Subject: Solar-powered water monitoring buoy

Hello,

We run water quality stations on lakes, rivers and estuaries, and need a small moored buoy that powers its own instruments from the sun and reports by mobile network. We expect to buy 30 a year. It is a middle-priced product: cost matters, but a failed station costs us a boat trip.

It must carry our multiparameter sonde: 60 mm in diameter, 404 mm long, 1.5 kg, with a 56 mm neck near the top. Later sondes may weigh 5 kg. The probes should sit 0.3 to 0.6 m below the surface, with water passing freely. The equipment runs on 12 V and draws 1 W on average, including a red warning light. It must run 150 hours without sun. Electronics need IP67.

One person services it from a small boat, without hauling the buoy out. Battery, electronics and sonde must all be reachable that way, and nothing lifted by hand may exceed 25 kg with today's sonde. People will lean on the top structure, so allow 300 N at its outer edge without a capsize.

For transport, keep it within 1.2 m across, 1.8 m high and 80 kg, without the mooring. Some sites are shallow, so the draught may be 1.2 m at most. We hoist it by crane, and it must hold if one sling leg takes all the weight.

Waves will roll it 20° either way. It should come upright again from lying on its side, and stay afloat if the hull is holed. Workboats will bump it. The water may be brackish, and the buoy stays out all year. Our moorings end in 10 mm chain, and the buoy must be free to turn without twisting it.

Kind regards

**Design reasoning**

**What the water and the boat ask for**

I budgeted 60 kg without the mooring, but the drawn parts come to about 76 kg: floats with foam 18, keel with ballast 23, rods and sleeves 2, frame with panels and fender 12, canister with sonde 21. Three cases size the structure:

- A person leaning on the edge: 300 N.
- A lift of the service unit by hand: 630 N, about three times the weight of its estimated 21 kg.
- The mooring: a steady pull straight down can be no harder than it takes to drown the buoy. Hull and canister displace an estimated 185 L, so that is (185 − 76) × 9.8 = 1,068 N. I take 1,250 N, at up to 20° to the keel.

**Decisions**

1. **A wide, shallow hull.** A spar of 76 L at the full 1.2 m draught would be only 284 mm thick. A 300 N lean would sink it by 300 / (9,810 × 0.0633 m²) = 0.48 m. A disc 960 mm across sinks by about 40 mm. Its waterplane also lifts the metacentre by about 0.54 m over the centre of buoyancy, against 4 mm for the spar.

2. **Two equal half floats round an open bore.** One mould makes both, and it is half the size of a mould for a full ring. At 60 halves a year, rotomoulded HDPE suits: the tool is simple and the part comes out hollow. Fibreglass would need hand work on each half. The wall is 5 mm, the bore has 1° of draft and the seam's edges are rounded so that the powder fills them. Each half takes 2.5 kg of foam at 32 kg/m³, or 78 L. The pair therefore displaces 156 L even when both are holed.

3. **Battery, electronics and sonde lift out together.** A fixed box on deck would need a second hatch for the sonde. It would also raise the 8 kg battery by about 240 mm, and the buoy's centre of gravity by 8 × 240 / 76 = 25 mm. Instead a stainless canister hangs in the bore with the sonde clamped beneath. The battery's 241 mm diagonal sets the canister's 262 mm bore.

4. **Clamps that stay on the buoy.** Two dogs hold the canister down. Four turns of an M8 wing nut free 5 mm of lift, and each dog then swings 90° against a pin. Cap nuts keep the wing nuts from falling overboard. A polyethylene ring with an 8 mm chamfer guides the canister, and a funnel leads the sonde into its tube.

5. **A gooseneck as handle and cable entry.** Its downturned mouth shelters the gland for two thin leads. The 42.4 mm pipe sees 630 N × 69 mm = 43 N m, or about 19 MPa at its rivet holes with the direct pull included.

6. **Four level panels in a cross.** One panel of the same area would be about 560 mm square and cover the hatch. The cross leaves a 330 mm square opening, which the 320 mm lid passes. The buoy turns freely, so no tilt could keep facing the sun. Daily need is 24 Wh, or 0.6 hours at the rated 40 W. Whether the darkest month yields that after losses must be worked out for each site. Half of the 12 V, 26 Ah battery gives 156 Wh.

7. **A welded angle frame.** Two side bars carry the lean: 150 N × 245 mm / 720 mm³ = 51 MPa beside the legs, before the braces take their share. Welded 6061 yields at roughly twice that. On an arm's corner one bar may take it all, 102 MPa, so the braces' share must be calculated or the angle made heavier. The frame's corners lie 48 mm inside the fender's outer edge. The leg under the beacon runs on 200 mm above the frame, so that the lens starts 11 mm above the gooseneck. Lower down, the gooseneck would screen the light over a narrow sector, and a boat could miss it from there. A stem 200 mm longer would lift it too, but 10 N on the beacon would then put 10 N × 284 mm / 23.4 mm³ = 121 MPa into the stud in the leg's plastic plug, against 36 MPa with the short stem.

8. **A deep, perforated keel.** A 101.6 mm tube shields the probes, lets water through 36 holes and carries 15 kg of 316 about 950 mm below the fender's centre. That contributes 15 × 950 / 76 = 188 mm to the depth of the centre of gravity below the fender's centre. The lean sets this mass: half rings 200 mm across would weigh 8.2 kg and only just bear the 300 N, at an estimated 33° of heel. These are 250 mm across, and the buoy settles at about 25°. There the lean turns it with 300 N × (0.425 m × cos 25° + 0.255 m × sin 25°) = 148 N m. Against that stand an estimated 94 N m from the hull's shape and 134 N m × sin 25° = 57 N m from the low weight. At 40° they come to 89 + 86 = 175 N m, which bears 175 / 0.49 m = 357 N, or 343 N on an arm's corner. The ballast sits on the end plate, outside the mooring's load path. That load bends the tube at its top holes with 1,250 N × sin 20° × 0.645 m = 276 N m, or about 39 MPa with the direct pull; fatigue there is still to be calculated.

9. **Clamping on steel, not plastic.** Four M10 rods draw deck plate and bottom plate onto stainless sleeves. At 15 N m each rod pulls about 7.5 kN, or 82 MPa in a sleeve of 91 mm². The floats sit between the plates without that preload, so creep can't loosen it unless they stand taller than the sleeves. Both are drawn 345 mm high, so a gap for moulding tolerance and heat must be added.

10. **No drives.** Waves, current and hands move every joint. Below the keel come an M20 eye, a shackle, a swivel, a second shackle and 10 mm chain. The swivel turns without end.

**Keeping water out and power in**

- The lid has a 3 mm O-ring in a 2.3 mm groove, which is 23% squeeze. Eight M6 screws hold it, in nylon bushes that part stainless steel from aluminium. Two membrane vents air the battery; their flow must be checked against its hydrogen.
- The panels' leads meet in a potted combiner with blocking diodes. One lead runs from there to the lid.
- The mobile antennas' leads pass through conduits in the floats. Shrunk boots close these.
- Service loops let the lid be laid aside. Three leads run from the lid to the logger board. Their plugs differ in their number of ways, so they can't be swapped with each other.
- A key switch parts panels and battery from the charge controller together. A 7.5 A fuse sits on the battery's plus post.

**Making**

- Floats: rotomoulded, drilled, foamed.
- Fender: hollow EPDM profile, pierced and curved.
- Keel and canister: 316 sheet, tube and bar, laser-cut, sawn, bent, rolled or spun, then welded and passivated.
- Ballast: 316 plate, cut by water jet and drilled.
- Frame: sawn 6061 angle and square tube on a laser-cut 5052 deck plate, welded and powder coated.
- Lid, guide ring and sonde collar: milled. Gooseneck foot and beacon stem: turned.
- Antenna mounts: printed in nylon powder.
- Bought: panels, battery, controller, modem, antennas, beacon, sonde, connectors, elbow, anode and mooring gear.

**Assembly and service**

1. Fit rivet nuts and conduits to the floats, foam and plug them, then add antennas and lifting eyes.
2. Weld the keel. Bolt on the ballast halves and the anode.
3. Weld and coat the frame, and stencil a crossed-out foot on the outer bar of each arm. Fit guide ring, studs, combiner, panels and beacon.
4. Lower the floats over the sleeves, screw on the fender, lower the frame and tighten the rods.
5. Strap the battery into the canister, fit the tray, close the lid and clamp on the sonde.
6. Lower the canister, fit and tighten the dogs, and plug in the leads.
7. Attach the mooring.

For service, unplug the solar, beacon and two antenna leads, open the dogs and lift.

**Check against the brief**

| Target | Verdict |
|---|---|
| 1.2 m across | Met: 1.0 m |
| 1.8 m high | Met: 1.63 m, mooring eye to beacon |
| Draught 1.2 m | About 1.00 m, with an estimated waterline 50 mm below the fender's centre; to be tested |
| 80 kg | About 76 kg. A 5 kg sonde adds 3.5 kg, which leaves 0.5 kg for stronger lifting eyes and the frame's bumpers unless other parts get lighter; to be weighed |
| 25 kg by hand | About 21 kg with today's sonde; to be weighed |
| Probes at 0.3–0.6 m | Tips at about 0.45 m; depth and flow through the tube to be tested |
| Sonde up to 5 kg | Collar designed for it; to be tested. The hand lift then reaches about 25 kg |
| 150 h without sun | Met by rating: 156 h on half the battery; an aged one in the cold to be tested |
| IP67 | To be tested |
| 300 N lean | To be tested; borne at an estimated 25° of heel, with 343 N still borne at 40° on an arm's corner |
| Upright from its side | Estimated to right itself from 125° or more; to be tested |
| Afloat when holed | Met: 156 L of foam against 80 kg at most |
| Hoisting on one leg | Missed: each eye is meant to take 650 N, which is less than the weight, 76 × 9.8 = 745 N. Eyes and their seats in the floats must be sized and proof-loaded for twice the 80 kg limit, 2 × 80 × 9.8 = 1,570 N, also at the slant at which the buoy hangs from one eye |
| 10 mm chain, free turning | Chain met: M10 bolt in links 14 mm wide inside. Swivel to be tested under load |
| Rolling 20° | Mooring joints allow it; motion to be tested |
| Service from a small boat | Battery, electronics and sonde lift out together; reach and grip to be tested |
| Workboat bumps | Hollow rubber fender all round, but at 20° of roll the frame's corners reach 452 × cos 20° + 255 × sin 20° = 512 mm, past its 470 mm. They need bumpers; to be tested |
| Brackish water, all year | Materials and coatings chosen for it; to be tested |
| Middle price | Not costed; to be priced before release |

These weak spots stay open; the questions are for the buyer:

- The frame is no step. Someone may still try it, and no buoy this small can bear that, so each arm is to get a crossed-out foot, which isn't in the model yet. Is that warning enough?
- Turned right over, the buoy floats stably upside down and must be righted. Can the crew do that?
- The handle is 60 mm off centre, so the canister hangs about 7° askew. If it jams in the guide ring, the handle must move to the centre.
- A snatch on a taut chain can exceed 1,250 N, so each site must leave slack. How much depends on its depth, tide and waves, which we must ask for.
- The zinc anode sits under the keel, so the buoy must be hauled out to renew it. Service has to do without that, and mild steel ballast would rust away once the zinc is gone. The ballast is therefore of 316, like the keel, which costs more. Whether brackish water pits the keel's crevices once the zinc is gone has to be tested. If so, the anode must move within a boat's reach.

The model that follows doesn't have the stronger lifting eyes, the frame's bumpers or the gap over the floats yet. Please have no buoy built until they are in.

design.py (build123d, millimetres) builds the pieces and their assembly, and ends with product, the parts list, where each made piece names the folder of its shop programs. Its other words: bodies: what moves as one, the first standing still; joins: how the copies of a body hold; joints: a tree, each at 0 in the pose drawn; after: joints that move first; holds_by: the pair that keeps a setting, or hand, or load; stops: copies that meet at the end of a range; followers: pushed along until they touch; springs: their two ends; cables: drawn only; order: each copy with the way it comes from, and how far; show: about six seconds of the product at work; stands: false if it is held, hung or bolted down; mounted: what a wall, door or bench holds; comes_out: pulls right out; yearly: how many are made in a year; spec: the ratings, loads, sizes and flows of such a product; turn: leaves its place by turning; drives: what moves each axis; tools: tool points with their payload. Part 1 of 3:

FILE: design.py
"""Solar water monitoring buoy: two half floats round a lift-out canister that carries the sonde."""

import functools
import math

from build123d import *


# Heights count from the fender's centre. The seam between the floats lies in the plane x = 0.
BASE = (Align.CENTER, Align.CENTER, Align.MIN)
HANG = (Align.CENTER, Align.CENTER, Align.MAX)
AXES, DIAGONALS = (0, 90, 180, 270), (45, 135, 225, 315)

# Stock thicknesses
STEEL_THIN, STEEL_SHEET, STEEL_PLATE, STEEL_THICK = 1.52, 3.04, 4.76, 6.35
WAVE_WASHER = 0.5
ALU_SHEET, ALU_PLATE = 1.9, 7.94

# Half float
HULL_R, SHOULDER_R = 480, 479
DOME_R, DOME_APEX, CROWN_Z = 960, 177, 140
BILGE_R, BILGE_Z, BILGE_BLEND = 477, -95, 40
BOTTOM_R, BOTTOM_Z = 270, -205
BORE_R, WALL, DRAFT = 140, 5, 1
FOAM_SHRINK = 1  # the foam draws back from the polyethylene as it cures
SEAM, EDGE_BLEND = 1, 12
CORNER, INNER_CORNER, INNER_RIM = 8, 4.5, 3.5  # the seam's edges are round so that the powder fills them
TIE_R, TIE_ANGLE, TIE_L = 197, 39, 390
TIE_ANGLES = (TIE_ANGLE, 180 - TIE_ANGLE, 180 + TIE_ANGLE, -TIE_ANGLE)
TUNNEL_D, CORE_DRAFT, CORE_OVERRUN, WAIST_Z = 29, 4, 60, (CROWN_Z + BOTTOM_Z) / 2  # two wide cones, each about three times as long as its root
SLEEVE_D, SLEEVE_WALL, SLEEVE_L = 25.4, 1.2, CROWN_Z - BOTTOM_Z  # the tie rods clamp these at 15 N m, not the floats
PORT_R, PORT_ANGLE, EYE_R, EYE_ANGLE = 352, 45, 338, -45
EYE_SEAT_Z, NUT_SEAT_Z, SEAT_R, SEAT_FLARE, NUT_SEAT_R, EYE_HOLE = 96, 66, 21, 15, 27, 16
EYE_SLEEVE_D, EYE_SLEEVE_WALL, CORE_BLEND = 14.29, 1.5, 6
BACKING_D, JAM_NUT, EYE_ROD_L = 40, 5, 70
FILLER_AT, FILLER_D = (222, -85), 25
CONDUIT_EXIT, CONDUIT_D, CONDUIT_BORE, CONDUIT_Z, CONDUIT_BEND = (228, 95), 16, 13, 45, 45
CONDUIT_STUB, SHRINK_WALL, SHRINK_L, COAX_D = 16, 1.5, 30, 3

# Fender
FENDER_W, FENDER_H, FENDER_CORNER, FENDER_WALL = 20, 34, 9.5, 4
FENDER_R = HULL_R + FENDER_W / 2
FENDER_SCREWS, FENDER_FIRST = 14, -85
FENDER_HOLE, FENDER_ACCESS = 5.5, 11
FENDER_NUT, MOUNT_NUT, NUT_FLANGE = (5, 7, 10, 20), (4, 6, 9, 19), 1  # closed rivet nuts as set: thread, body, flange, length
NUT_SHANK, NUT_FLOOR = WALL + 2, 2  # their thread begins behind the wall and the bulge
FENDER_ANGLES = [FENDER_FIRST + k * 360 / FENDER_SCREWS for k in range(FENDER_SCREWS)]
FENDER_JOINT = FENDER_FIRST + 90  # two lengths bridge the seam and butt at the sides, between screws

# Antenna mount and antennas
MOUNT_D, MOUNT_T, MOUNT_BOSS, MOUNT_H = 48, 5.5, 20, 15
INSERT_D, INSERT_L = 9.7, 12.7  # the hole for an M8 heat-set insert with a knurl of 10.2
MOUNT_SCREW_R, MOUNT_SCREW_ANGLES, MOUNT_HOLE = 17.5, (0, 120, 240), 4.5
ANTENNA_D, ANTENNA_H, ANTENNA_STUD = 9, 121, 8

# Deck plate, mounting ring and dogs
DECK_BORE_R, DECK_R, DECK_ARM_W, DECK_ARM_R, DECK_BLEND = 136, 176, 76, 258, 10
DECK_TOP = CROWN_Z + ALU_PLATE
RING_BORE, RING_D, RING_T, RING_LEAD = 269, 326, 12.7, 8  # the ring passes the opening of the welded and coated frame
RING_SCREW_R, RING_SCREW_ANGLE, DOWEL_R, DOWEL_D = 153, 22.5, 152, 8
NOTCH_R, NOTCH_ANGLE = 145, 28  # the canister drops over the dowel within 12 degrees either way
DOG_R, DOG_ANGLES, DOG_HUB, DOG_TOE, DOG_TAIL = 185, (126, 306), 13, 42, 40  # in two corners of the frame's opening; the tail balances the toe
DOG_CORNER, DOG_RAMP, DOG_RAMP_ANGLE, DOG_TAB, DOG_TURNS, DOG_PITCH = 4, 2, 20, 28, 4, 1.25
DOG_LIFT, STOP_D, STOP_L, CAP_SEAT = DOG_TURNS * DOG_PITCH, 6, 40, 15  # CAP_SEAT: how high over the wing nut's foot its wings meet the cap nut's flange
STOP_AT = (DOG_HUB + STOP_D / 2, -DOG_HUB - STOP_D / 2)  # one pin stops the tail when shut and the toe when open
DOG_SPRING_D, DOG_SPRING_WIRE, DOG_SPRING_FREE, DOG_SPRING_COILS, SPRING_SEAT_D, SPRING_SEAT_L = 12, 1, 20, 4, 13, 10
SPACER_AF, SPACER_H = 19.05, 18.5
DOG_Z = DECK_TOP + SPACER_H
COMBINER_X, COMBINER, COMBINER_SCREW_Y = 217, (56, 80, 32), 28
COMBINER_GLANDS = {"out": (-18, -1), "front": (0, -1), "right": (18, -1), "left": (9, 1), "rear": (-9, 1)}

# Frame and panels
ANGLE, ANGLE_WALL, LEG_WALL = 25.4, 4.76, 3.175
OPENING, TRAY_L, TRAY_W, BRACE_AT, LEG_L = 330, 260, 310, 330, 107
TRAY_X, LEG_AT = (OPENING + TRAY_L) / 2, (TRAY_W + ANGLE) / 2
BRACE_L, BRACE_R = (BRACE_AT - TRAY_W / 2) * math.sqrt(2), (BRACE_AT + TRAY_W / 2) / math.sqrt(2)
FRAME_TOP = DECK_TOP + LEG_L
PANEL_L, PANEL_W, PANEL_T, PANEL_MARGIN, PANEL_CELLS = 258, 308, 22, 18, (5, 8)
PANEL_SCREW_PITCH, PANEL_SCREW_INSET, PANEL_HOLE = 120, 15, 6.6
PANEL_LEAD = (35, -58, 8)  # where the lead leaves the junction box
LEAD_D, CABLE_TIE, CABLE_TIE_SPAN, TIED_BRACES = 4, (4.8, 1.2), 140, (45, 135, 315)  # the leads are tied under three braces

# Beacon
PLUG_HEAD, STEM_D, STEM_H, STEM_STUD, STEM_RELIEF, STEM_TAPPED = 6, 18, 51, 14, (6.2, 2.5), 16
TOMMY_D, TOMMY_Z = 4, 12
BEACON_D, BEACON_BASE, BEACON_BAND, LENS_D, LENS_H = 72, 17, 8, 60, 41
BEACON_SOCKET, BEACON_SOCKET_L = 15, 14  # the lead plugs in under the base, toward the centre
BEACON_LEG_L = LEG_L + 200  # lifts the light above the gooseneck
BEACON_LEG_TOP = DECK_TOP + BEACON_LEG_L
BEACON_Z = BEACON_LEG_TOP + PLUG_HEAD + STEM_H

# Well
WELL_R, WELL_WALL, WELL_DEPTH, WELL_TOP, WELL_SKIRT, WELD_GAP = 131, 1.21, 343, 244, 4, 0.15
WELL_OUT_R, FLOOR_Z = WELL_R + WELL_WALL, WELL_TOP - WELL_DEPTH
WELL_L = WELL_DEPTH + STEEL_SHEET + WELL_SKIRT
FLANGE_D, FLANGE_T, SEAT_RING_D, SEAT_Z = 314, 6.1, 316, DOG_Z - STEEL_SHEET
GASKET_W, GASKET_T = 8, 4  # closed-cell sponge, squeezed by 31% with 350 N
FIN_R, FIN_H, FIN_TOE = 108, 56, 4  # four fins lead the well into the mounting ring
FIN_SNIPE = 3  # clears the sealing fillet between base and skirt
BULKHEAD_Y = -106

# Lid
LID_D, LID_T, LID_LIP, LID_PLAY, LID_CHAMFER = 320, 8, 4.7, 0.8, 1
LID_TOP = WELL_TOP + LID_T
LID_SCREWS, LID_SCREW_R, LID_HOLE = 8, 148, 8.5
LID_BUSH_D, LID_BUSH_FLANGE, LID_WASHER = 8, (13, 1.2), (6.4, 12, 1.6)  # nylon keeps the stainless screws off the aluminium
ORING_BORE, ORING_CORD, GROOVE_W, GROOVE_DEPTH = 270, 3, 4, 2.3
SOLAR_AT, POSITION_AT, POSITION_D, POSITION_H = (-76, 2), (0, 0), 32, 9
USB_AT, VENTS_AT, VENT_D, VENT_BORE = (-38, -105), [(2, -117), (36, -112)], 20, 15  # 1.77 cm2 each, as EN 62485-2 asks for 26 Ah
SWITCH_AT, SMA_AT, SMA_ANGLE = (98, 10), (92, 62), 50

# Gooseneck: 1 1/4 inch pipe to ISO 1127
NECK_X, NECK_Y, NECK_Z, NECK_REACH = 69, -60, 500, 161
PIPE_D, PIPE_WALL, PIPE_BEND, PIPE_RUN = 42.4, 2.6, 53, 117
FOOT_D, FOOT_H, FOOT_FLANGE_D, FOOT_FLANGE_T = 50, 54, 69, 10
FOOT_CHAMBER, FOOT_SOCKET, FOOT_SHOULDER, FOOT_SCREW_R, FOOT_PIN_Z, FOOT_WEEP = 39, 43, 26, 30, 40, 3
RIVET_D = 5
GLAND_D, GLAND_LEADS = 16, 5.5  # on the axis of the foot; its two leads lie so far apart
PIPE_RISE = NECK_Z - LID_TOP - FOOT_SHOULDER
PROBE_AT, PROBE_LEAN, PROBE_D, PROBE_L = (-84, -58, 416), 28, 5, 20  # the air probe hangs out of the mouth
ELBOW_D, ELBOW_BEND, ELBOW_DROP, ELBOW_SOCKET = 51, 30, 64, 30

# Battery and electronics
BATTERY, TERMINAL_AT = (175, 166, 125), (65, 69)
PAD_W, PAD_T, PAD_SQUEEZE = 20, 10, 3.3  # a frame of sponge that presses with 600 N
BATTERY_Z = FLOOR_Z + PAD_T - PAD_SQUEEZE
BATTERY_TOP = BATTERY_Z + BATTERY[2]
CHOCK_Y, CHOCK_W, CHOCK_H, CHOCK_LIP, CHOCK_FLARE, CHOCK_BEND = BATTERY[1] / 2 + 1, 60, 24, 16, 20, 4
FUSE_X, FUSE_BODY, BOOT_D, BOOT_H = 27, (34, 14, 20), 16, 9
POST_X, POST_Y, POST_D, POST_L, POST_TAPPED, POST_HOLE, PILLAR_L = 104, 40, 12.7, 100, 16, 7, 80
POSTS = [(x, y) for x in (-POST_X, POST_X) for y in (-POST_Y, POST_Y)]
STRAP_W, STRAP_SPAN, STRAP_L, STRAP_BEND = 104, 180, 230, 2
STRAP_Z = FLOOR_Z + POST_L
STRAP_DROP = BATTERY_TOP - STRAP_Z
SHELF_D, SHELF_Z = 250, STRAP_Z + ALU_SHEET + PILLAR_L
SHELF_TOP = SHELF_Z + ALU_SHEET
GROMMET_AT, GROMMET_HOLE, GROMMET_D = (0, BULKHEAD_Y), 16, 19.5
HATCH_X, HATCH_Y, HATCH_W = -22, 56, 58  # a notch in the tray: the battery's plug passes it, and fingers reach the fuse
# Units on the tray: centre, body, distance between the two fixing screws
CONTROLLER = ((-45, 15), (80, 50, 24), 92)
MODEM = ((55, 15), (62, 50, 24), 74)
SOCKET = ((-79, 62), (24, 24, 12), 34)
DESICCANT = ((50, 75), (40, 40, 25), 52)
UNIT_SCREWS = [(x + side * pitch / 2, y) for (x, y), _, pitch in (CONTROLLER, MODEM, SOCKET, DESICCANT) for side in (-1, 1)]
UNIT_LUG, CLINCH_HOLE, STANDOFF_D, STANDOFF_L = 2, 5.4, 4.2, 10
BOARD_Y, BOARD, BOARD_CORNER, BOARD_HOLES = -56, (120, 70, 1.6), 3, (110, 60)
BOARD_Z = SHELF_Z + STANDOFF_L
BOARD_SCREWS = [(x * BOARD_HOLES[0] / 2, BOARD_Y + y * BOARD_HOLES[1] / 2) for x in (-1, 1) for y in (-1, 1)]
# JST XH headers on the board: place and ways. The three leads from the lid differ in their ways, so that they can't be swapped
HEADERS = {"supply": (-42, 29, 2), "beacon": (22, -29, 2), "air": (38, -29, 3), "sonde": (-20, -29, 4), "service": (4, 29, 5), "modem": (38, 29, 4)}
HEADER_PITCH, HEADER_H = 2.5, 10
LOOP_R, LOOP_PITCH, LOOP_SHIFT = 20, 22, 6  # service loops of the lid's leads

# Sonde and its collar
SONDE_TOP, SONDE_D, SONDE_NECK, SONDE_BODY, SONDE_GUARD, SONDE_WEIGHT = -150, 60, 56, 260, 120, 24
COLLAR_Z, COLLAR, COLLAR_GAP, COLLAR_BOLTS, COLLAR_CORNER = -194, (116, 38, 30), 0.6, 88, 4
HANGER_W, HANGER_FLANGE, HANGER_BEND = 140, 30, 4
HANGER_Y, HANGER_H = COLLAR_GAP / 2 + COLLAR[1], FLOOR_Z - STEEL_SHEET - COLLAR_Z + 4

# Keel
KEEL_R, KEEL_ARM_W, KEEL_ARM_R, KEEL_BLEND = 170, 70, 218, 15
FUNNEL_R, FUNNEL_RIM_R, FUNNEL_ANGLE, FUNNEL_BEND, FUNNEL_NECK, FUNNEL_SPIGOT, FUNNEL_PLAY = 134, 150, 30, 6, 12, 8, 0.2
TUBE_D, TUBE_WALL, TUBE_L, TUBE_HOLE, TUBE_ROWS, TUBE_FIRST, TUBE_PITCH = 101.6, 1.5, 610, 25, 9, 95, 60
THROAT_R = TUBE_D / 2 - TUBE_WALL - FUNNEL_PLAY - STEEL_THIN
FUNNEL_H = FUNNEL_NECK + (FUNNEL_R - THROAT_R) / math.tan(math.radians(FUNNEL_ANGLE))
END_PLATE_D, END_DRAIN_D, END_DRAIN_Y = 184, 12, 36
BALLAST_D, BALLAST_BORE, BALLAST_H, BALLAST_GAP, BALLAST_BOLT_R, BALLAST_HOLE = 250, 110, 50.8, 10, 76, 11
ANODE_X, ANODE_D, ANODE_T, ANODE_SEAT = -64, 60, 15, 10
KEEL_Z = BOTTOM_Z - STEEL_PLATE
TUBE_TOP = KEEL_Z - FUNNEL_H + FUNNEL_SPIGOT
END_Z = TUBE_TOP - TUBE_L - STEEL_THICK

# Mooring, 10 mm gear; the rest of the chain, the rope and the anchor belong to the site
WIRE, LINK_PITCH, LINK_INSIDE, LINKS, SHACKLE_JAW, SHACKLE_INSIDE, SWIVEL_L, SWIVEL_EYE_R = 10, 35, 14, 3, 20, 40, 110, 20
EYE_NUTS = {10: (25, 10, 17.5, 5), 20: (40, 16, 28, 8)}  # DIN 582: collar's diameter and height, radius of the ring and of its wire
SHACKLE_BOLT_L, SHACKLE_SHANK, SPLIT_PIN_AT, SPLIT_PIN_D = 58, 38, 53.5, 2.5
PITCH_Z = END_Z - EYE_NUTS[20][1] - 2 * EYE_NUTS[20][2] + EYE_NUTS[20][3]
ROLL_Z = PITCH_Z + EYE_NUTS[20][3] - SHACKLE_INSIDE - WIRE / 2
SWIVEL_Z = ROLL_Z + WIRE - SWIVEL_L
LOWER_PIN_Z = SWIVEL_Z - SHACKLE_INSIDE
LINK_Z = [LOWER_PIN_Z - (LINKS - k) * LINK_PITCH for k in range(LINKS)]
RIM = WIRE / 2 - LINK_Z[0]  # the fender's centre above the floor


def polar(r, angle):
    return r * math.cos(math.radians(angle)), r * math.sin(math.radians(angle))


def lean(height, angle=DRAFT):
    return abs(height) * math.tan(math.radians(angle))


def dome(r):
    """Height of the shoulder at a radius."""
    return DOME_APEX - DOME_R + math.sqrt(DOME_R**2 - r**2)


CROWN_R = math.sqrt(DOME_R**2 - (DOME_R - DOME_APEX + CROWN_Z) ** 2)
SLOPE = math.degrees(math.asin(PORT_R / DOME_R))
PORT = Rot(0, 0, PORT_ANGLE) * Pos(PORT_R, 0, dome(PORT_R))
MOUNT_SCREW_PLACES = [Rot(0, SLOPE, 0) * Pos(*polar(MOUNT_SCREW_R, a), MOUNT_T) for a in MOUNT_SCREW_ANGLES]
STOP_PLACES = [Rot(0, 0, a) * Pos(DOG_R, 0) * Pos(*STOP_AT) for a in DOG_ANGLES]
CONDUIT_KNEE = polar(PORT_R - lean(dome(PORT_R) - CONDUIT_Z, SLOPE), PORT_ANGLE)  # it leaves the shoulder squarely
CONDUIT_WAY = [tuple(PORT.position), (*CONDUIT_KNEE, CONDUIT_Z), (*CONDUIT_EXIT, CONDUIT_Z), (*CONDUIT_EXIT, CROWN_Z + CONDUIT_STUB)]


def radial(r, angle, z=0):
    """A place whose z axis points outward."""
    return Rot(0, 0, angle) * Pos(r, 0, z) * Rot(0, 90, 0)


# ---------------------------------------------------------------- Hull


def hull_section(inset):
    with BuildSketch(Plane.XZ) as section:
        with BuildLine():
            shoulder = (SHOULDER_R, dome(SHOULDER_R))
            Polyline((CROWN_R, CROWN_Z), (BORE_R + lean(CROWN_Z), CROWN_Z), (BORE_R, 0), (BORE_R + lean(BOTTOM_Z), BOTTOM_Z), (BOTTOM_R, BOTTOM_Z), (BILGE_R, BILGE_Z), (HULL_R, 0), shoulder)
            RadiusArc(shoulder, (CROWN_R, CROWN_Z), -DOME_R)
        make_face()
        fillet([v for v in section.vertices() if v.Y > 1 or v.Y < BOTTOM_Z + 1], EDGE_BLEND)
        fillet([v for v in section.vertices() if abs(v.Y - BILGE_Z) < 0.01], BILGE_BLEND)
        if inset:
            offset(amount=-inset)
    return section.sketch


def core(outline, grow, shoulder=None):
    """The room that the mould's cores leave through the float, from points (r, z) upward."""
    with BuildPart() as part:
        with BuildSketch(Plane.XZ) as section:
            Polygon((0, outline[0][1]), *outline, (0, outline[-1][1]), align=None)
            if shoulder:
                fillet(section.vertices().sort_by_distance(shoulder)[0], CORE_BLEND)
            if grow:
                offset(amount=grow)
                split(bisect_by=Plane.YZ)
        revolve(axis=Axis.Z)
    return part.part


def tie_tunnel(grow=0):
    """Two cones that meet at half height."""
    reach = CROWN_Z - WAIST_Z + CORE_OVERRUN
    root = TUNNEL_D / 2 + lean(reach, CORE_DRAFT)
    return core([(root, WAIST_Z - reach), (TUNNEL_D / 2, WAIST_Z), (root, WAIST_Z + reach)], grow)


def eye_tunnel(grow=0):
    """A wide cone from below, a short hole, and the lifting eye's recess."""
    r, low = EYE_HOLE / 2, BOTTOM_Z - CORE_OVERRUN
    return core([(NUT_SEAT_R + lean(NUT_SEAT_Z - low, CORE_DRAFT), low), (NUT_SEAT_R, NUT_SEAT_Z), (r + lean(EYE_SEAT_Z - NUT_SEAT_Z), NUT_SEAT_Z), (r, EYE_SEAT_Z), (SEAT_R, EYE_SEAT_Z),
                 (SEAT_R + lean(CORE_OVERRUN, SEAT_FLARE), EYE_SEAT_Z + CORE_OVERRUN)], grow, shoulder=(NUT_SEAT_R, NUT_SEAT_Z))


@functools.cache
def float_body(inset):
    """The half float as a solid, or with an inset the room inside its wall."""
    face, far, blend = SEAM + inset, 300, INNER_CORNER if inset else CORNER
    with BuildPart() as part:
        revolve(hull_section(inset).rotate(Axis.Z, -100), axis=Axis.Z, revolution_arc=200)
        with BuildSketch(Plane.XZ):
            Polygon((-far, far), (-far, -far), (face + lean(far, DRAFT / 2), -far), (face, 0), (face + lean(far, DRAFT / 2), far), align=None)
        extrude(amount=2 * far, both=True, mode=Mode.SUBTRACT)
        on_seam = [e for e in part.edges() if e.bounding_box().max.X < 10]
        fillet([e for e in on_seam if e.bounding_box().size.Z > 0.01 or abs(e.center().Z) > 0.01], blend)
        with Locations(polar(TIE_R, TIE_ANGLE), polar(TIE_R, -TIE_ANGLE)):
            add(tie_tunnel(inset), mode=Mode.SUBTRACT)
        with Locations(Pos(*polar(EYE_R, EYE_ANGLE)) * Rot(0, 0, 90)):
            add(eye_tunnel(inset), mode=Mode.SUBTRACT)
        rims = [e for e in part.edges().filter_by(GeomType.CIRCLE) if e.is_closed]
        fillet([e for e in rims if e.radius < SEAT_R - 1 and e.arc_center.Z > 0 or min(CROWN_Z - e.arc_center.Z, e.arc_center.Z - BOTTOM_Z) < inset + 1], blend)
        fillet([e for e in part.edges().filter_by(GeomType.BSPLINE) if e.is_closed and e.center().X > TIE_R], INNER_RIM if inset else CORNER)
    return part.part


def float_holes():
    """Place, diameter and depth of the holes that are drilled after moulding."""
    fender = [(radial(HULL_R, a), FENDER_NUT[1], FENDER_NUT[3]) for a in FENDER_ANGLES if a < 90]
    mount = [(PORT * place * Pos(0, 0, -MOUNT_T), MOUNT_NUT[1], MOUNT_NUT[3]) for place in MOUNT_SCREW_PLACES]
    return fender + mount + [(PORT * Rot(0, SLOPE, 0), CONDUIT_D, 10), (Pos(*CONDUIT_EXIT, CROWN_Z), CONDUIT_D, 10), (Pos(*FILLER_AT, CROWN_Z), FILLER_D, 14)]


def conduit_path():
    with BuildLine() as way:
        FilletPolyline(*CONDUIT_WAY, radius=CONDUIT_BEND)
    return Wire(way.line.edges())


def conduit_solid(d):
    way = conduit_path()
    with BuildPart() as part:
        with BuildSketch(Plane(way @ 0, z_dir=way % 0)):
            Circle(d / 2)
        sweep(path=way)
    return part.part


def make_half_float():
    with BuildPart() as part:
        add(float_body(0))
        add(float_body(WALL), mode=Mode.SUBTRACT)
        for place, d, depth in float_holes():
            with Locations(place * Pos(0, 0, 3)):
                Cylinder(d / 2, depth + 3, align=HANG, mode=Mode.SUBTRACT)
    return part.part


def make_foam_core():
    with BuildPart() as part:
        add(float_body(WALL + FOAM_SHRINK))
        add(conduit_solid(CONDUIT_D), mode=Mode.SUBTRACT)
        for place, d, depth in float_holes()[:-3]:
            with Locations(place):
                Cylinder(d / 2, depth, align=HANG, mode=Mode.SUBTRACT)
    return part.part


def make_conduit():
    with BuildPart() as part:
        add(conduit_solid(CONDUIT_D))
        add(conduit_solid(CONDUIT_BORE), mode=Mode.SUBTRACT)
    return part.part


def make_conduit_boot():  # shrunk onto the conduit and the lead, so that no water gets into the float
    wide, narrow, socket = CONDUIT_D / 2, COAX_D / 2, CONDUIT_STUB - 2
    inside = [(wide, 0), (wide, socket), (narrow, socket + wide), (narrow, SHRINK_L)]
    with BuildPart() as part:
        with BuildSketch(Plane.XZ):
            Polygon(*[(r + SHRINK_WALL, z) for r, z in inside], *reversed(inside), align=None)
        revolve(axis=Axis.Z)
    return part.part


def tube(d, wall, length):
    with BuildPart() as part:
        with BuildSketch():
            Circle(d / 2)
            Circle(d / 2 - wall, mode=Mode.SUBTRACT)
        extrude(amount=length)
    return part.part


def make_eye_sleeve():
    return tube(EYE_SLEEVE_D, EYE_SLEEVE_WALL, EYE_SEAT_Z - NUT_SEAT_Z)


def make_filler_plug():
    with BuildPart() as part:
        Cylinder(FILLER_D / 2, WALL, align=HANG)
        Cylinder(FILLER_D / 2 + 5, 2, align=BASE)
    return part.part


def make_backing_plate():
    with BuildPart() as part:
        with BuildSketch():
            Circle(BACKING_D / 2)
            Circle(11 / 2, mode=Mode.SUBTRACT)
        extrude(amount=STEEL_PLATE)
    return part.part


def make_fender():
    """Half a hoop of hollow rubber profile, screwed on through its inner wall."""
    with BuildPart() as part:
        with BuildSketch(Plane.XZ.rotated((0, 0, FENDER_JOINT))):
            with Locations((FENDER_R, 0)):
                RectangleRounded(FENDER_W, FENDER_H, FENDER_CORNER)
                offset(amount=-FENDER_WALL, mode=Mode.SUBTRACT)
        revolve(axis=Axis.Z, revolution_arc=180)
        with Locations(*[radial(FENDER_R, a) for a in FENDER_ANGLES]):
            Cylinder(FENDER_ACCESS / 2, FENDER_W, align=BASE, mode=Mode.SUBTRACT)
            Cylinder(FENDER_HOLE / 2, FENDER_W, align=HANG, mode=Mode.SUBTRACT)
    return part.part


def make_antenna_mount():
    """A disc that lies on the shoulder, with an upright boss."""
    with BuildPart() as part:
        with Locations((0, 0, MOUNT_H)):
            Cylinder(MOUNT_BOSS / 2, 2 * MOUNT_H, align=HANG)
        with Locations(Rot(0, SLOPE, 0)):
            Cylinder(MOUNT_D / 2, MOUNT_T, align=BASE)
            Cylinder(MOUNT_D, MOUNT_D, align=HANG, mode=Mode.SUBTRACT)
        Cylinder(INSERT_D / 2, 4 * MOUNT_H, mode=Mode.SUBTRACT)
        with Locations(*MOUNT_SCREW_PLACES):
            Cylinder(MOUNT_HOLE / 2, MOUNT_T, align=HANG, mode=Mode.SUBTRACT)
            with Locations((0, 0, -MOUNT_T)):
                Cylinder(MOUNT_NUT[2] / 2 + 0.4, NUT_FLANGE + 0.2, align=BASE, mode=Mode.SUBTRACT)
    return part.part


def antenna_stud():
    with BuildPart() as part:
        Cylinder(ANTENNA_STUD / 2, 9, align=HANG)
        with BuildSketch():
            RegularPolygon(5.5, 6, major_radius=False)
        extrude(amount=5)
    return part.part


def make_stub_antenna():
    with BuildPart() as part:
        add(antenna_stud())
        Cylinder(ANTENNA_D / 2, ANTENNA_H - 1, align=BASE)
        with Locations((0, 0, ANTENNA_H)):
            Cylinder(6.5, 16, align=HANG)
        fillet(part.edges().sort_by(Axis.Z)[-1], 4)
    return part.part


def make_diversity_antenna():  # hears the side that the canister shades from the stub antenna
    with BuildPart() as part:
        add(antenna_stud())
        with Locations((0, 0, 5)):
            Cylinder(14, 18, align=BASE)
        fillet(part.edges().sort_by(Axis.Z)[-1], 8)
    return part.part


# ---------------------------------------------------------------- Keel


def make_bottom_plate():
    with BuildPart() as part:
        with BuildSketch() as outline:
            Circle(KEEL_R)
            for angle in TIE_ANGLES[:2]:
                RectangleRounded(2 * KEEL_ARM_R, KEEL_ARM_W, KEEL_BLEND, rotation=angle)
            fillet([v for v in outline.vertices() if abs(math.hypot(v.X, v.Y) - KEEL_R) < 0.01], KEEL_BLEND)
            Circle(FUNNEL_R + FUNNEL_BEND, mode=Mode.SUBTRACT)
            with Locations(*[polar(TIE_R, a) for a in TIE_ANGLES]):
                Circle(11 / 2, mode=Mode.SUBTRACT)
        extrude(amount=STEEL_PLATE)
    return part.part


def make_tie_sleeve():
    return tube(SLEEVE_D, SLEEVE_WALL, SLEEVE_L)


def funnel_inside():
    with BuildLine(Plane.XZ) as inside:
        FilletPolyline((THROAT_R, 0), (THROAT_R, FUNNEL_NECK), (FUNNEL_R, FUNNEL_H), (FUNNEL_RIM_R, FUNNEL_H), radius=FUNNEL_BEND)
    return Wire(inside.line.edges())


def make_funnel():
    """As wide as the floats' bore, so that the sonde finds no ledge on its way into the tube."""
    with BuildPart() as part:
        with BuildSketch(Plane.XZ):
            with BuildLine():
                add(Plane.XZ.to_local_coords(funnel_inside()))
                offset(amount=STEEL_THIN, side=Side.RIGHT)
            make_face()
        revolve(axis=Axis.Z)
    return part.part


TUBE_HOLES = [(a, TUBE_FIRST + k * TUBE_PITCH) for a in AXES for k in range(TUBE_ROWS)]


def make_sonde_tube():
    with BuildPart() as part:
        add(tube(TUBE_D, TUBE_WALL, TUBE_L))
        with Locations(*[radial(TUBE_D / 2, a, z) for a, z in TUBE_HOLES]):
            Cylinder(TUBE_HOLE / 2, TUBE_HOLE, mode=Mode.SUBTRACT)
    return part.part


def make_end_plate():
    with BuildPart() as part:
        with BuildSketch():
            Circle(END_PLATE_D / 2)
            Circle(21 / 2, mode=Mode.SUBTRACT)
            with PolarLocations(END_DRAIN_Y, 2, 90):
                Circle(END_DRAIN_D / 2, mode=Mode.SUBTRACT)
            with PolarLocations(BALLAST_BOLT_R, 4, 45):
                Circle(BALLAST_HOLE / 2, mode=Mode.SUBTRACT)
        extrude(amount=STEEL_THICK)
        with Locations((ANODE_X, 0)):
            Hole(6 / 2)
    return part.part


def make_ballast():
    """Half a ring, which lies on the end plate and carries none of the mooring's pull."""
    with BuildPart() as part:
        with BuildSketch() as outline:
            Circle(BALLAST_D / 2)
            Circle(BALLAST_BORE / 2, mode=Mode.SUBTRACT)
            with Locations((0, BALLAST_GAP / 2)):
                Rectangle(BALLAST_D, BALLAST_D, align=(Align.CENTER, Align.MIN), mode=Mode.INTERSECT)
            fillet(outline.vertices(), 4)
        extrude(amount=BALLAST_H)
        with Locations(*[polar(BALLAST_BOLT_R, a) for a in DIAGONALS[:2]]):
            Hole(BALLAST_HOLE / 2)
    return part.part


def make_anode():
    with BuildPart() as part:
        Cylinder(ANODE_D / 2, ANODE_T, align=BASE)
        fillet(part.edges().sort_by(Axis.Z)[-1], 8)
        with Locations((0, 0, ANODE_T)):
            CounterBoreHole(6.6 / 2, 7, ANODE_T - ANODE_SEAT)
    return part.part


# ---------------------------------------------------------------- Frame


def make_deck_plate():
    with BuildPart() as part:
        with BuildSketch() as outline:
            Circle(DECK_R)
            for angle in DIAGONALS[:2]:
                RectangleRounded(2 * DECK_ARM_R, DECK_ARM_W, 2 * DECK_BLEND, rotation=angle)
            RectangleRounded(2 * (DOG_R + DOG_TAB), 2 * DOG_TAB, DECK_BLEND, rotation=DOG_ANGLES[0])
            with Locations((COMBINER_X - COMBINER[0] / 2, 0)):
                RectangleRounded(2 * COMBINER[0], COMBINER[1], DECK_BLEND)
            fillet([v for v in outline.vertices() if abs(math.hypot(v.X, v.Y) - DECK_R) < 0.01], DECK_BLEND)
            Circle(DECK_BORE_R, mode=Mode.SUBTRACT)
            with Locations(*[polar(TIE_R, a) for a in TIE_ANGLES]):
                Circle(11 / 2, mode=Mode.SUBTRACT)
            with GridLocations(2 * LEG_AT, 2 * LEG_AT, 2, 2):  # vents of the legs
                Circle(5, mode=Mode.SUBTRACT)
        extrude(amount=ALU_PLATE)
        with PolarLocations(RING_SCREW_R, 4, RING_SCREW_ANGLE):
            Hole(5 / 2)
        with Locations((COMBINER_X, COMBINER_SCREW_Y), (COMBINER_X, -COMBINER_SCREW_Y)):
            Hole(4 / 2)
        with Locations((DOWEL_R, 0)):
            Hole((DOWEL_D - 0.03) / 2)
        with Locations(*STOP_PLACES):
            Hole((STOP_D - 0.03) / 2)
        with Locations(*[Pos(*polar(DOG_R, a)) * Rot(180, 0, 0) for a in DOG_ANGLES]):
            CounterSinkHole(8.5 / 2, 18 / 2, counter_sink_angle=90)
    return part.part


def make_mounting_ring():
    with BuildPart() as part:
        with BuildSketch():
            Circle(RING_D / 2)
            Circle(RING_BORE / 2, mode=Mode.SUBTRACT)
        extrude(amount=RING_T)
        chamfer(part.edges().group_by(Axis.Z)[-1].sort_by(SortBy.RADIUS)[0], RING_LEAD)
        with Locations((0, 0, RING_T)):
            with PolarLocations(RING_SCREW_R, 4, RING_SCREW_ANGLE):
                CounterSinkHole(5.5 / 2, 11.4 / 2, counter_sink_angle=90)
            with Locations((DOWEL_R, 0)):
                Hole((DOWEL_D + 0.5) / 2)
    return part.part


def make_dog_spacer():
    with BuildPart() as part:
        with BuildSketch():
            RegularPolygon(SPACER_AF / 2, 6, major_radius=False)
        extrude(amount=SPACER_H)
        with Locations((0, 0, SPACER_H)):
            CounterBoreHole(8 / 2, SPRING_SEAT_D / 2, SPRING_SEAT_L)
    return part.part


def make_dog_spring():  # lifts the loosened dog clear of the seat ring, and brakes it against the wing nut
    return tube(DOG_SPRING_D, DOG_SPRING_WIRE, SPRING_SEAT_L)


def make_dog():
    """The leading edge and the toe's end are ramped underneath, to climb the seat ring."""
    run = DOG_RAMP / math.tan(math.radians(DOG_RAMP_ANGLE))
    with BuildPart() as part:
        with BuildSketch():
            with Locations(((DOG_TAIL - DOG_TOE) / 2, 0)):
                RectangleRounded(DOG_TOE + DOG_TAIL, 2 * DOG_HUB, DOG_CORNER)
            Circle(8.5 / 2, mode=Mode.SUBTRACT)
        extrude(amount=STEEL_PLATE)
        with BuildSketch(Plane.YZ):
            Polygon((DOG_HUB - run, 0), (DOG_HUB, 0), (DOG_HUB, DOG_RAMP), align=None)
        extrude(amount=DOG_TOE, both=True, mode=Mode.SUBTRACT)
        with BuildSketch(Plane.XZ):
            Polygon((-DOG_TOE, 0), (run - DOG_TOE, 0), (-DOG_TOE, DOG_RAMP), align=None)
        extrude(amount=DOG_HUB, both=True, mode=Mode.SUBTRACT)
    return part.part


def mitred_angle(length):
    """Angle along x with its heel on the axis, both ends mitred across the flange."""
    with BuildPart() as part:
        with BuildSketch(Plane.YZ):
            Polygon((0, 0), (ANGLE, 0), (ANGLE, ANGLE_WALL), (ANGLE_WALL, ANGLE_WALL), (ANGLE_WALL, ANGLE), (0, ANGLE), align=None)
        extrude(amount=length / 2, both=True)
        with BuildSketch():
            Polygon((-length / 2, 0), (length / 2, 0), (0, length / 2), align=None)
        extrude(amount=ANGLE, mode=Mode.INTERSECT)
    return part.part


def make_side_bar():
    with BuildPart() as part:
        add(mitred_angle(TRAY_L))
        with Locations((-PANEL_SCREW_PITCH / 2, PANEL_SCREW_INSET), (PANEL_SCREW_PITCH / 2, PANEL_SCREW_INSET)):
            Hole(PANEL_HOLE / 2)
    return part.part


def make_cross_bar():
    return mitred_angle(TRAY_W)


def make_brace():
    return mitred_angle(BRACE_L)


def make_leg(length=LEG_L):
    with BuildPart() as part:
        with BuildSketch():
            Rectangle(ANGLE, ANGLE)
            Rectangle(ANGLE - 2 * LEG_WALL, ANGLE - 2 * LEG_WALL, mode=Mode.SUBTRACT)
        extrude(amount=length)
    return part.part


def make_leg_plug(thread=0):
    with BuildPart() as part:
        Box(ANGLE, ANGLE, PLUG_HEAD, align=BASE)
        chamfer(part.edges().group_by(Axis.Z)[-1], 1)
        Box(ANGLE - 2 * LEG_WALL, ANGLE - 2 * LEG_WALL, 25, align=HANG)
        if thread:
            Hole(thread / 2)
    return part.part


def make_beacon_stem():
    with BuildPart() as part:
        Cylinder(STEM_D / 2, STEM_H, align=BASE)
        chamfer(part.edges().filter_by(GeomType.CIRCLE), 0.5)
        Cylinder(STEM_RELIEF[0] / 2, STEM_RELIEF[1], align=HANG)
        with Locations((0, 0, -STEM_RELIEF[1])):
            Cylinder(8 / 2, STEM_STUD - STEM_RELIEF[1], align=HANG)
        chamfer(part.edges().sort_by(Axis.Z)[0], 1)
        with Locations((0, 0, STEM_H)):
            Cylinder(8 / 2, STEM_TAPPED, align=HANG, mode=Mode.SUBTRACT)
            Cylinder(6.8 / 2, STEM_TAPPED + 4, align=HANG, mode=Mode.SUBTRACT)
        with Locations(radial(0, 0, TOMMY_Z)):
            Hole(TOMMY_D / 2)
    return part.part


def make_beacon_base():
    with BuildPart() as part:
        Cylinder(BEACON_D / 2, BEACON_BASE, align=BASE)
        fillet(part.edges().sort_by(Axis.Z)[0], 8)
        chamfer(part.edges().sort_by(Axis.Z)[-1], 3)
        Cylinder(8 / 2, 12, align=HANG)
        with Locations((-BEACON_SOCKET, -BEACON_SOCKET)):
            Cylinder(4, BEACON_SOCKET_L, align=HANG)
    return part.part


def make_beacon_led_ring():
    with BuildPart() as part:
        Cylinder(LENS_D / 2 - 1, BEACON_BAND, align=BASE)
        Cylinder(8, BEACON_BAND + 14, align=BASE)
    return part.part


def make_beacon_lens():
    with BuildPart() as part:
        Cone(LENS_D / 2, LENS_D / 2 - 2, LENS_H, align=BASE)
        fillet(part.edges().sort_by(Axis.Z)[-1], 14)
        offset(amount=-3, openings=part.faces().sort_by(Axis.Z)[0])
    return part.part


PANEL_SCREWS = [(x * PANEL_SCREW_PITCH / 2, y * (TRAY_W / 2 - PANEL_SCREW_INSET)) for x in (-1, 1) for y in (-1, 1)]
PANEL_WALL, PANEL_GLASS = 1.5, 4


def make_panel_frame():
    """The module's edging with four M5 rivet nuts. The white margin and lanes belong to the laminate's backsheet and are drawn here"""
    columns, rows = PANEL_CELLS
    pitch = (PANEL_L - 2 * PANEL_MARGIN) / columns, (PANEL_W - 2 * PANEL_MARGIN) / rows
    with BuildPart() as part:
        Box(PANEL_L, PANEL_W, PANEL_T, align=BASE)
        with Locations((0, 0, PANEL_WALL)):
            Box(PANEL_L - 2 * PANEL_WALL, PANEL_W - 2 * PANEL_WALL, PANEL_T - 2 * PANEL_WALL, align=BASE, mode=Mode.SUBTRACT)
        Box(PANEL_L - 44, PANEL_W - 44, PANEL_WALL, align=BASE, mode=Mode.SUBTRACT)
        with BuildSketch(Plane.XY.offset(PANEL_T - PANEL_WALL - PANEL_GLASS)):  # the ledge under the laminate
            Rectangle(PANEL_L, PANEL_W)
            Rectangle(PANEL_L - 14, PANEL_W - 14, mode=Mode.SUBTRACT)
        extrude(amount=-PANEL_WALL)
        with BuildSketch(Plane.XY.offset(PANEL_T)):
            Rectangle(PANEL_L - 18, PANEL_W - 18)
        extrude(amount=-1.2, mode=Mode.SUBTRACT)
        with BuildSketch(Plane.XY.offset(PANEL_T)):
            with GridLocations(*pitch, columns, rows):
                Rectangle(pitch[0] - 2, pitch[1] - 2)
        extrude(amount=-PANEL_WALL, mode=Mode.SUBTRACT)
        with Locations(*PANEL_SCREWS):
            Cylinder(4, 11, align=BASE)
            Cylinder(5 / 2, 11, align=BASE, mode=Mode.SUBTRACT)
    return part.part


def make_panel_glass():
    """The laminate with its potted junction box."""
    x, y, z = PANEL_LEAD
    with BuildPart() as part:
        with Locations((0, 0, PANEL_T - PANEL_WALL)):
            Box(PANEL_L - 2 * PANEL_WALL, PANEL_W - 2 * PANEL_WALL, PANEL_GLASS, align=HANG)
        with Locations((x, y - 37, PANEL_T - PANEL_WALL - PANEL_GLASS)):
            Box(50, 54, 15, align=HANG)
        with Locations(Pos(x, y, z) * Rot(90, 0, 0)):
            Cylinder(5, 11, align=BASE)
    return part.part


def make_combiner():
    with BuildPart() as part:
        Box(*COMBINER, align=BASE)
        fillet(part.edges().filter_by(Axis.Z), 5)
        with Locations(*[Pos(x, side * COMBINER[1] / 2, COMBINER[2] / 2) * Rot(-90 * side, 0, 0) for x, side in COMBINER_GLANDS.values()]):
            Cylinder(6, 24)
        with Locations((0, COMBINER_SCREW_Y, COMBINER[2]), (0, -COMBINER_SCREW_Y, COMBINER[2])):
            CounterBoreHole(4.5 / 2, 4.5, 4)
    return part.part


# ---------------------------------------------------------------- Canister


def make_well_shell():
    return tube(2 * WELL_OUT_R, WELL_WALL, WELL_L)


def make_well_base():
    with BuildPart() as part:
        with BuildSketch():
            Circle(WELL_R - WELD_GAP)
            with Locations((0, BULKHEAD_Y)):
                Circle(12.5 / 2, mode=Mode.SUBTRACT)
        extrude(amount=STEEL_SHEET)
    return part.part


def make_well_flange():
    with BuildPart() as part:
        with BuildSketch():
            Circle(FLANGE_D / 2)
            Circle(WELL_OUT_R + WELD_GAP, mode=Mode.SUBTRACT)
        extrude(amount=FLANGE_T)
        with PolarLocations(LID_SCREW_R, LID_SCREWS, 180 / LID_SCREWS):
            Hole(6 / 2)
    return part.part


def notch():
    """The sector that the seat leaves free for the dowel."""
    with BuildSketch() as sector:
        Polygon((0, 0), polar(SEAT_RING_D, -NOTCH_ANGLE / 2), polar(SEAT_RING_D, NOTCH_ANGLE / 2), align=None)
        Circle(NOTCH_R, mode=Mode.SUBTRACT)
    return sector.sketch


def make_seat_ring():
    with BuildPart() as part:
        with BuildSketch():
            Circle(SEAT_RING_D / 2)
            Circle(WELL_OUT_R + WELD_GAP, mode=Mode.SUBTRACT)
            add(notch(), mode=Mode.SUBTRACT)
        extrude(amount=STEEL_SHEET)
    return part.part


def make_seat_gasket():  # a cushion; the bore under it is open to the water
    with BuildPart() as part:
        with BuildSketch():
            Circle(SEAT_RING_D / 2)
            Circle(SEAT_RING_D / 2 - GASKET_W, mode=Mode.SUBTRACT)
            add(notch(), mode=Mode.SUBTRACT)
        extrude(amount=GASKET_T)
    return part.part


def make_guide_fin():
    """x is the radius and y the depth under the well's base; the step takes the skirt."""
    with BuildPart() as part:
        with BuildSketch():
            Polygon((FIN_R, 0), (WELL_R - WELD_GAP - FIN_SNIPE, 0), (WELL_R - WELD_GAP, FIN_SNIPE), (WELL_R - WELD_GAP, WELL_SKIRT),
                    (WELL_OUT_R, WELL_SKIRT), (WELL_OUT_R, 2 * WELL_SKIRT), (FIN_R + FIN_TOE, FIN_H), (FIN_R, FIN_H), align=None)
        extrude(amount=STEEL_SHEET)
    return part.part


def make_battery_chock():
    """y is the height; the face toward the battery lies on z = 0, and the lip leans away from it."""
    t, (rise, out) = STEEL_SHEET, polar(CHOCK_LIP, CHOCK_FLARE)
    tip, back = (CHOCK_H + rise, out), polar(t, CHOCK_FLARE + 90)
    knees = [(CHOCK_H, 0), (CHOCK_H - lean(t, CHOCK_FLARE / 2), t)]
    with BuildPart() as part:
        with BuildSketch(Plane.YZ) as section:
            Polygon((0, 0), knees[0], tip, (tip[0] + back[0], tip[1] + back[1]), knees[1], (0, t), align=None)
            for knee, radius in zip(knees, (CHOCK_BEND + t, CHOCK_BEND)):
                fillet([v for v in section.vertices() if math.dist((v.X, v.Y), knee) < 0.01], radius)
        extrude(amount=CHOCK_W / 2, both=True)
    return part.part


def make_post():
    with BuildPart() as part:
        Cylinder(POST_D / 2, POST_L, align=BASE)
        chamfer(part.edges().filter_by(GeomType.CIRCLE), 0.5)
        with Locations((0, 0, POST_L)):
            Cylinder(6 / 2, POST_TAPPED, align=HANG, mode=Mode.SUBTRACT)
            Cylinder(5 / 2, POST_TAPPED + 4, align=HANG, mode=Mode.SUBTRACT)
    return part.part


def make_hanger():
    """A channel under the well; its web lies on z = 0 and its top edge on y = 0."""
    with BuildPart() as part:
        with BuildSketch(Plane.XZ):
            with Locations((0, HANGER_FLANGE)):
                RectangleRounded(HANGER_W, 2 * HANGER_FLANGE, HANGER_BEND + STEEL_SHEET)
                RectangleRounded(HANGER_W - 2 * STEEL_SHEET, 2 * (HANGER_FLANGE - STEEL_SHEET), HANGER_BEND, mode=Mode.SUBTRACT)
        extrude(amount=-HANGER_H)
        split(bisect_by=Plane.XY.offset(HANGER_FLANGE), keep=Keep.BOTTOM)
        with Locations(*HANGER_HOLES):
            Hole(11 / 2)
    return part.part


HANGER_HOLES = [(side * COLLAR_BOLTS / 2, FLOOR_Z - STEEL_SHEET - COLLAR_Z - COLLAR[2] / 2) for side in (-1, 1)]


def make_collar_half():
    with BuildPart() as part:
        with BuildSketch():
            with Locations((0, (COLLAR_GAP + COLLAR[1]) / 2)):
                RectangleRounded(COLLAR[0], COLLAR[1], COLLAR_CORNER)
            Circle(SONDE_NECK / 2, mode=Mode.SUBTRACT)
        extrude(amount=COLLAR[2])
        with Locations(*[Pos(side * COLLAR_BOLTS / 2, 0, COLLAR[2] / 2) * Rot(90, 0, 0) for side in (-1, 1)]):
            Hole(11 / 2)
    return part.part


def make_sonde_body():
    """Housing with a neck for the collar, five probes, and the angled plug of its lead."""
    with BuildPart() as part:
        Cylinder(SONDE_D / 2, SONDE_BODY, align=HANG)
        chamfer(part.edges().sort_by(Axis.Z)[-1], 4)
        with BuildSketch(Plane.XY.offset(COLLAR_Z - SONDE_TOP - 0.5)):
            Circle(SONDE_D)
            Circle(SONDE_NECK / 2, mode=Mode.SUBTRACT)
        extrude(amount=COLLAR[2] + 1, mode=Mode.SUBTRACT)
        with Locations((0, 0, -SONDE_BODY)):
            with PolarLocations(16, 5):
                Cylinder(6.5, 90, align=HANG)
        add(angled_plug())
    return part.part


def angled_plug():
    with BuildPart() as part:
        Cylinder(9, 26, align=BASE)
        with Locations(Pos(0, 0, 18) * Rot(0, 90, 0)):
            Cylinder(6, 22, align=BASE)
    return part.part


def make_sonde_guard():
    with BuildPart() as part:
        with BuildSketch():
            Circle(SONDE_D / 2)
            Circle(SONDE_D / 2 - 3, mode=Mode.SUBTRACT)
        extrude(amount=-SONDE_GUARD)
        for angle in (0, 60, 120):
            with BuildSketch(Plane.XZ.rotated((0, 0, angle))):
                with Locations((0, -SONDE_GUARD / 2 - 5)):
                    SlotOverall(SONDE_GUARD - 35, 14, rotation=90)
            extrude(amount=SONDE_D, both=True, mode=Mode.SUBTRACT)
    return part.part


def make_sonde_weight():
    with BuildPart() as part:
        Cylinder(SONDE_D / 2, SONDE_WEIGHT, align=HANG)
        chamfer(part.edges().sort_by(Axis.Z)[0], 4)
        Hole(10)
    return part.part


def make_wet_connector():
    with BuildPart() as part:
        add(angled_plug())
        with BuildSketch():
            RegularPolygon(9.5, 6, major_radius=False)
        extrude(amount=8)
        Cylinder(12 / 2, 14, align=HANG)
    return part.part


LID_PORTS = [(SOLAR_AT, 16.5), (USB_AT, 20.5), (SWITCH_AT, 22.5), (POSITION_AT, 12.5), (SMA_AT, 6.6), ((-SMA_AT[0], -SMA_AT[1]), 6.6)]
GLAND_AT = (NECK_X, NECK_Y)
LID_THREADS = [(GLAND_AT, GLAND_D), *[(xy, VENT_D) for xy in VENTS_AT]]  # pitch 1.5
FOOT_SCREWS = [(NECK_X + x, NECK_Y + y) for x, y in (polar(FOOT_SCREW_R, a) for a in DIAGONALS)]
GROOVE_R = (ORING_BORE + GROOVE_W) / 2


def make_lid():
    """z = 0 is the sealing face; the lip round it centres the lid and sheds water."""
    with BuildPart() as part:
        with Locations((0, 0, LID_T)):
            Cylinder(LID_D / 2, LID_T + LID_LIP, align=HANG)
        chamfer(part.edges().sort_by(Axis.Z)[-1], LID_CHAMFER)
        Cylinder((FLANGE_D + LID_PLAY) / 2, LID_LIP, align=HANG, mode=Mode.SUBTRACT)
        with BuildSketch():
            Circle(GROOVE_R + GROOVE_W / 2)
            Circle(GROOVE_R - GROOVE_W / 2, mode=Mode.SUBTRACT)
        extrude(amount=GROOVE_DEPTH, mode=Mode.SUBTRACT)
        with PolarLocations(LID_SCREW_R, LID_SCREWS, 180 / LID_SCREWS):
            Hole(LID_HOLE / 2)
        for at, d in LID_PORTS + LID_THREADS:
            with Locations(at):
                Hole(d / 2)
        with Locations(*FOOT_SCREWS):
            Hole(4.5 / 2)
    return part.part


def make_lid_bush():
    with BuildPart() as part:
        Cylinder(LID_BUSH_FLANGE[0] / 2, LID_BUSH_FLANGE[1], align=BASE)
        Cylinder(LID_BUSH_D / 2, LID_T - 0.5, align=HANG)
        Hole(6.2 / 2)
    return part.part


def make_gooseneck_foot():
    with BuildPart() as part:
        with BuildSketch(Plane.XZ):
            Polygon((FOOT_CHAMBER / 2, 0), (FOOT_FLANGE_D / 2, 0), (FOOT_FLANGE_D / 2, FOOT_FLANGE_T - 1), (FOOT_FLANGE_D / 2 - 1, FOOT_FLANGE_T), (FOOT_D / 2, FOOT_FLANGE_T), (FOOT_D / 2, FOOT_H - 1), (FOOT_D / 2 - 1, FOOT_H),
                    (FOOT_SOCKET / 2 + 0.8, FOOT_H), (FOOT_SOCKET / 2, FOOT_H - 0.8), (FOOT_SOCKET / 2, FOOT_SHOULDER), (FOOT_CHAMBER / 2, FOOT_SHOULDER), align=None)
        revolve(axis=Axis.Z)
        with PolarLocations(FOOT_SCREW_R, 4, 45):
            Hole(4 / 2)
        with Locations(radial(0, 0, FOOT_PIN_Z)):
            Hole(RIVET_D / 2)
        with Locations(radial(0, 90, FOOT_WEEP)):
            Cylinder(FOOT_WEEP / 2, FOOT_FLANGE_D, align=BASE, mode=Mode.SUBTRACT)
    return part.part

def make_gooseneck_pipe():
    with BuildPart() as part:
        with BuildLine() as way:
            FilletPolyline((0, 0, 0), (0, 0, PIPE_RISE), (-PIPE_RUN, 0, PIPE_RISE), radius=PIPE_BEND)
        with BuildSketch():
            Circle(PIPE_D / 2)
            Circle(PIPE_D / 2 - PIPE_WALL, mode=Mode.SUBTRACT)
        sweep(path=way.line)
        with Locations(radial(0, 0, FOOT_PIN_Z - FOOT_SHOULDER)):
            Hole(RIVET_D / 2)
    return part.part


def make_elbow():
    """A street elbow about its corner: socket toward +x, spigot downward."""
    run = NECK_REACH - PIPE_RUN
    with BuildPart() as part:
        with BuildLine() as way:
            FilletPolyline((run, 0, 0), (0, 0, 0), (0, 0, -run), radius=ELBOW_BEND)
        with BuildSketch(Plane.YZ.offset(run)):
            Circle(ELBOW_D / 2)
            Circle(PIPE_D / 2 - PIPE_WALL, mode=Mode.SUBTRACT)
        sweep(path=way.line)
        with BuildSketch(Plane.YZ.offset(run)):
            Circle(ELBOW_D / 2 - 2)
            Circle(PIPE_D / 2 + 0.1, mode=Mode.SUBTRACT)
        extrude(amount=ELBOW_SOCKET)
        with BuildSketch(Plane.XY.offset(-run)):
            Circle(PIPE_D / 2)
            Circle(PIPE_D / 2 - PIPE_WALL, mode=Mode.SUBTRACT)
        extrude(amount=run - ELBOW_DROP)
    return part.part


def make_air_probe():
    with BuildPart() as part:
        Cylinder(PROBE_D / 2, PROBE_L, align=HANG)
        fillet(part.edges().sort_by(Axis.Z)[0], 2)
    return part.part


def panel_fitting(thread, below, flange, flange_t, body, above):
    """A sealed fitting whose flange lies on z = 0 and whose thread points down through the lid."""
    with BuildPart() as part:
        Cylinder(body / 2, above, align=BASE)
        chamfer(part.edges().sort_by(Axis.Z)[-1], body / 10)
        Cylinder(flange / 2, flange_t, align=BASE)
        Cylinder(thread / 2, below, align=HANG)
    return part.part


FITTING_L, SWITCH_L, SOLAR_H, SMA_H, SMA_ARM = 20, 30, 24, 13, 14


def make_solar_connector():
    return panel_fitting(16, FITTING_L, 22, 3, 16, SOLAR_H)


def make_position_antenna():
    """The lid is its ground plane."""
    with BuildPart() as part:
        Cylinder(POSITION_D / 2, POSITION_H, align=BASE)
        fillet(part.edges().sort_by(Axis.Z)[-1], 6)
        Cylinder(12 / 2, FITTING_L, align=HANG)
    return part.part


def make_usb_socket():
    return panel_fitting(20, FITTING_L, 28, 2, 26, 6)


def make_isolator():
    return panel_fitting(22, SWITCH_L, 25, 2, 19, 4)


def make_sma_bulkhead():
    with BuildPart() as part:
        add(panel_fitting(6.35, FITTING_L, 11, 2, 8, SMA_H + 4))
        with Locations(radial(0, 0, SMA_H)):
            Cylinder(2.5, SMA_ARM, align=BASE)
    return part.part


def make_vent():
    with BuildPart() as part:
        add(nut_blank(24, 3))
        add(panel_fitting(VENT_D, LID_T, VENT_D, 3, 23, 7))
        Cylinder(VENT_BORE / 2, LID_T, align=HANG, mode=Mode.SUBTRACT)
    return part.part


def make_gland():
    with BuildPart() as part:
        add(nut_blank(19, 4))
        add(panel_fitting(GLAND_D, LID_T, GLAND_D, 4, 21, 24))
        for side, d in ((-1, 4), (1, 3)):
            with Locations((0, side * GLAND_LEADS / 2)):
                Hole(d / 2 + 0.05)
    return part.part


def make_battery():
    with BuildPart() as part:
        Box(*BATTERY, align=BASE)
        fillet(part.edges().filter_by(Axis.Z), 4)
        with Locations(*[(side * TERMINAL_AT[0], TERMINAL_AT[1], BATTERY[2]) for side in (-1, 1)]):
            Cylinder(6, 2, align=BASE)
            Hole(5 / 2, 11)
    return part.part


def make_ring_terminal():
    with BuildPart() as part:
        with BuildSketch():
            with Locations((5, 0)):
                SlotOverall(20, 10)
        extrude(amount=1)
        with Locations(radial(9, 0, 2.5)):
            Cylinder(2.5, 11, align=BASE)
        Hole(5.3 / 2)
    return part.part


def make_fuse_holder():
    """Its tab lies on the battery's plus post, so that no wire is unfused."""
    with BuildPart() as part:
        with BuildSketch():
            with Locations((5, 0)):
                SlotOverall(20, 10)
        extrude(amount=1)
        with Locations((FUSE_X, 0, -1)):
            Box(*FUSE_BODY, align=BASE)
        Hole(5.3 / 2)
    return part.part


def make_terminal_boot():
    """Covers post and bolt from the battery's top up, and grips the bolt's head."""
    with BuildPart() as part:
        Cylinder(BOOT_D / 2, BOOT_H, align=BASE)
        fillet(part.edges().sort_by(Axis.Z)[-1], 2)
        Cylinder(12.4 / 2, 3.6, align=BASE, mode=Mode.SUBTRACT)
        add(nut_blank(7.9, 7.2), mode=Mode.SUBTRACT)
        Box(BOOT_D, 10.4, 3.2, align=(Align.MIN, Align.CENTER, Align.MIN), mode=Mode.SUBTRACT)
    return part.part


def make_battery_pad():
    with BuildPart() as part:
        with BuildSketch():
            RectangleRounded(BATTERY[0], BATTERY[1], 8)
            RectangleRounded(BATTERY[0] - 2 * PAD_W, BATTERY[1] - 2 * PAD_W, 8, mode=Mode.SUBTRACT)
        extrude(amount=PAD_T)
    return part.part


def make_battery_strap():
    """A hat section whose feet lie on z = 0."""
    t, side, top = ALU_SHEET, STRAP_SPAN / 2, STRAP_DROP
    with BuildPart() as part:
        with BuildSketch(Plane.XZ) as section:
            Polygon((0, top), (side, top), (side, 0), (STRAP_L / 2, 0), (STRAP_L / 2, t), (side + t, t), (side + t, top + t), (0, top + t), align=None)
            corners = lambda *spots: [v for v in section.vertices() if any(math.dist((v.X, v.Y), spot) < 0.01 for spot in spots)]
            fillet(corners((side, top), (side + t, t)), STRAP_BEND)
            fillet(corners((side, 0), (side + t, top + t)), STRAP_BEND + t)
            mirror(about=Plane.YZ)
        extrude(amount=STRAP_W / 2, both=True)
        with Locations(*POSTS):
            Hole(POST_HOLE / 2)
    return part.part


def make_pillar():
    with BuildPart() as part:
        with BuildSketch():
            RegularPolygon(5, 6, major_radius=False)
        extrude(amount=PILLAR_L)
        Cylinder(6 / 2, 14, align=HANG)
        with Locations((0, 0, PILLAR_L)):
            Cylinder(6 / 2, 15, align=HANG, mode=Mode.SUBTRACT)
    return part.part
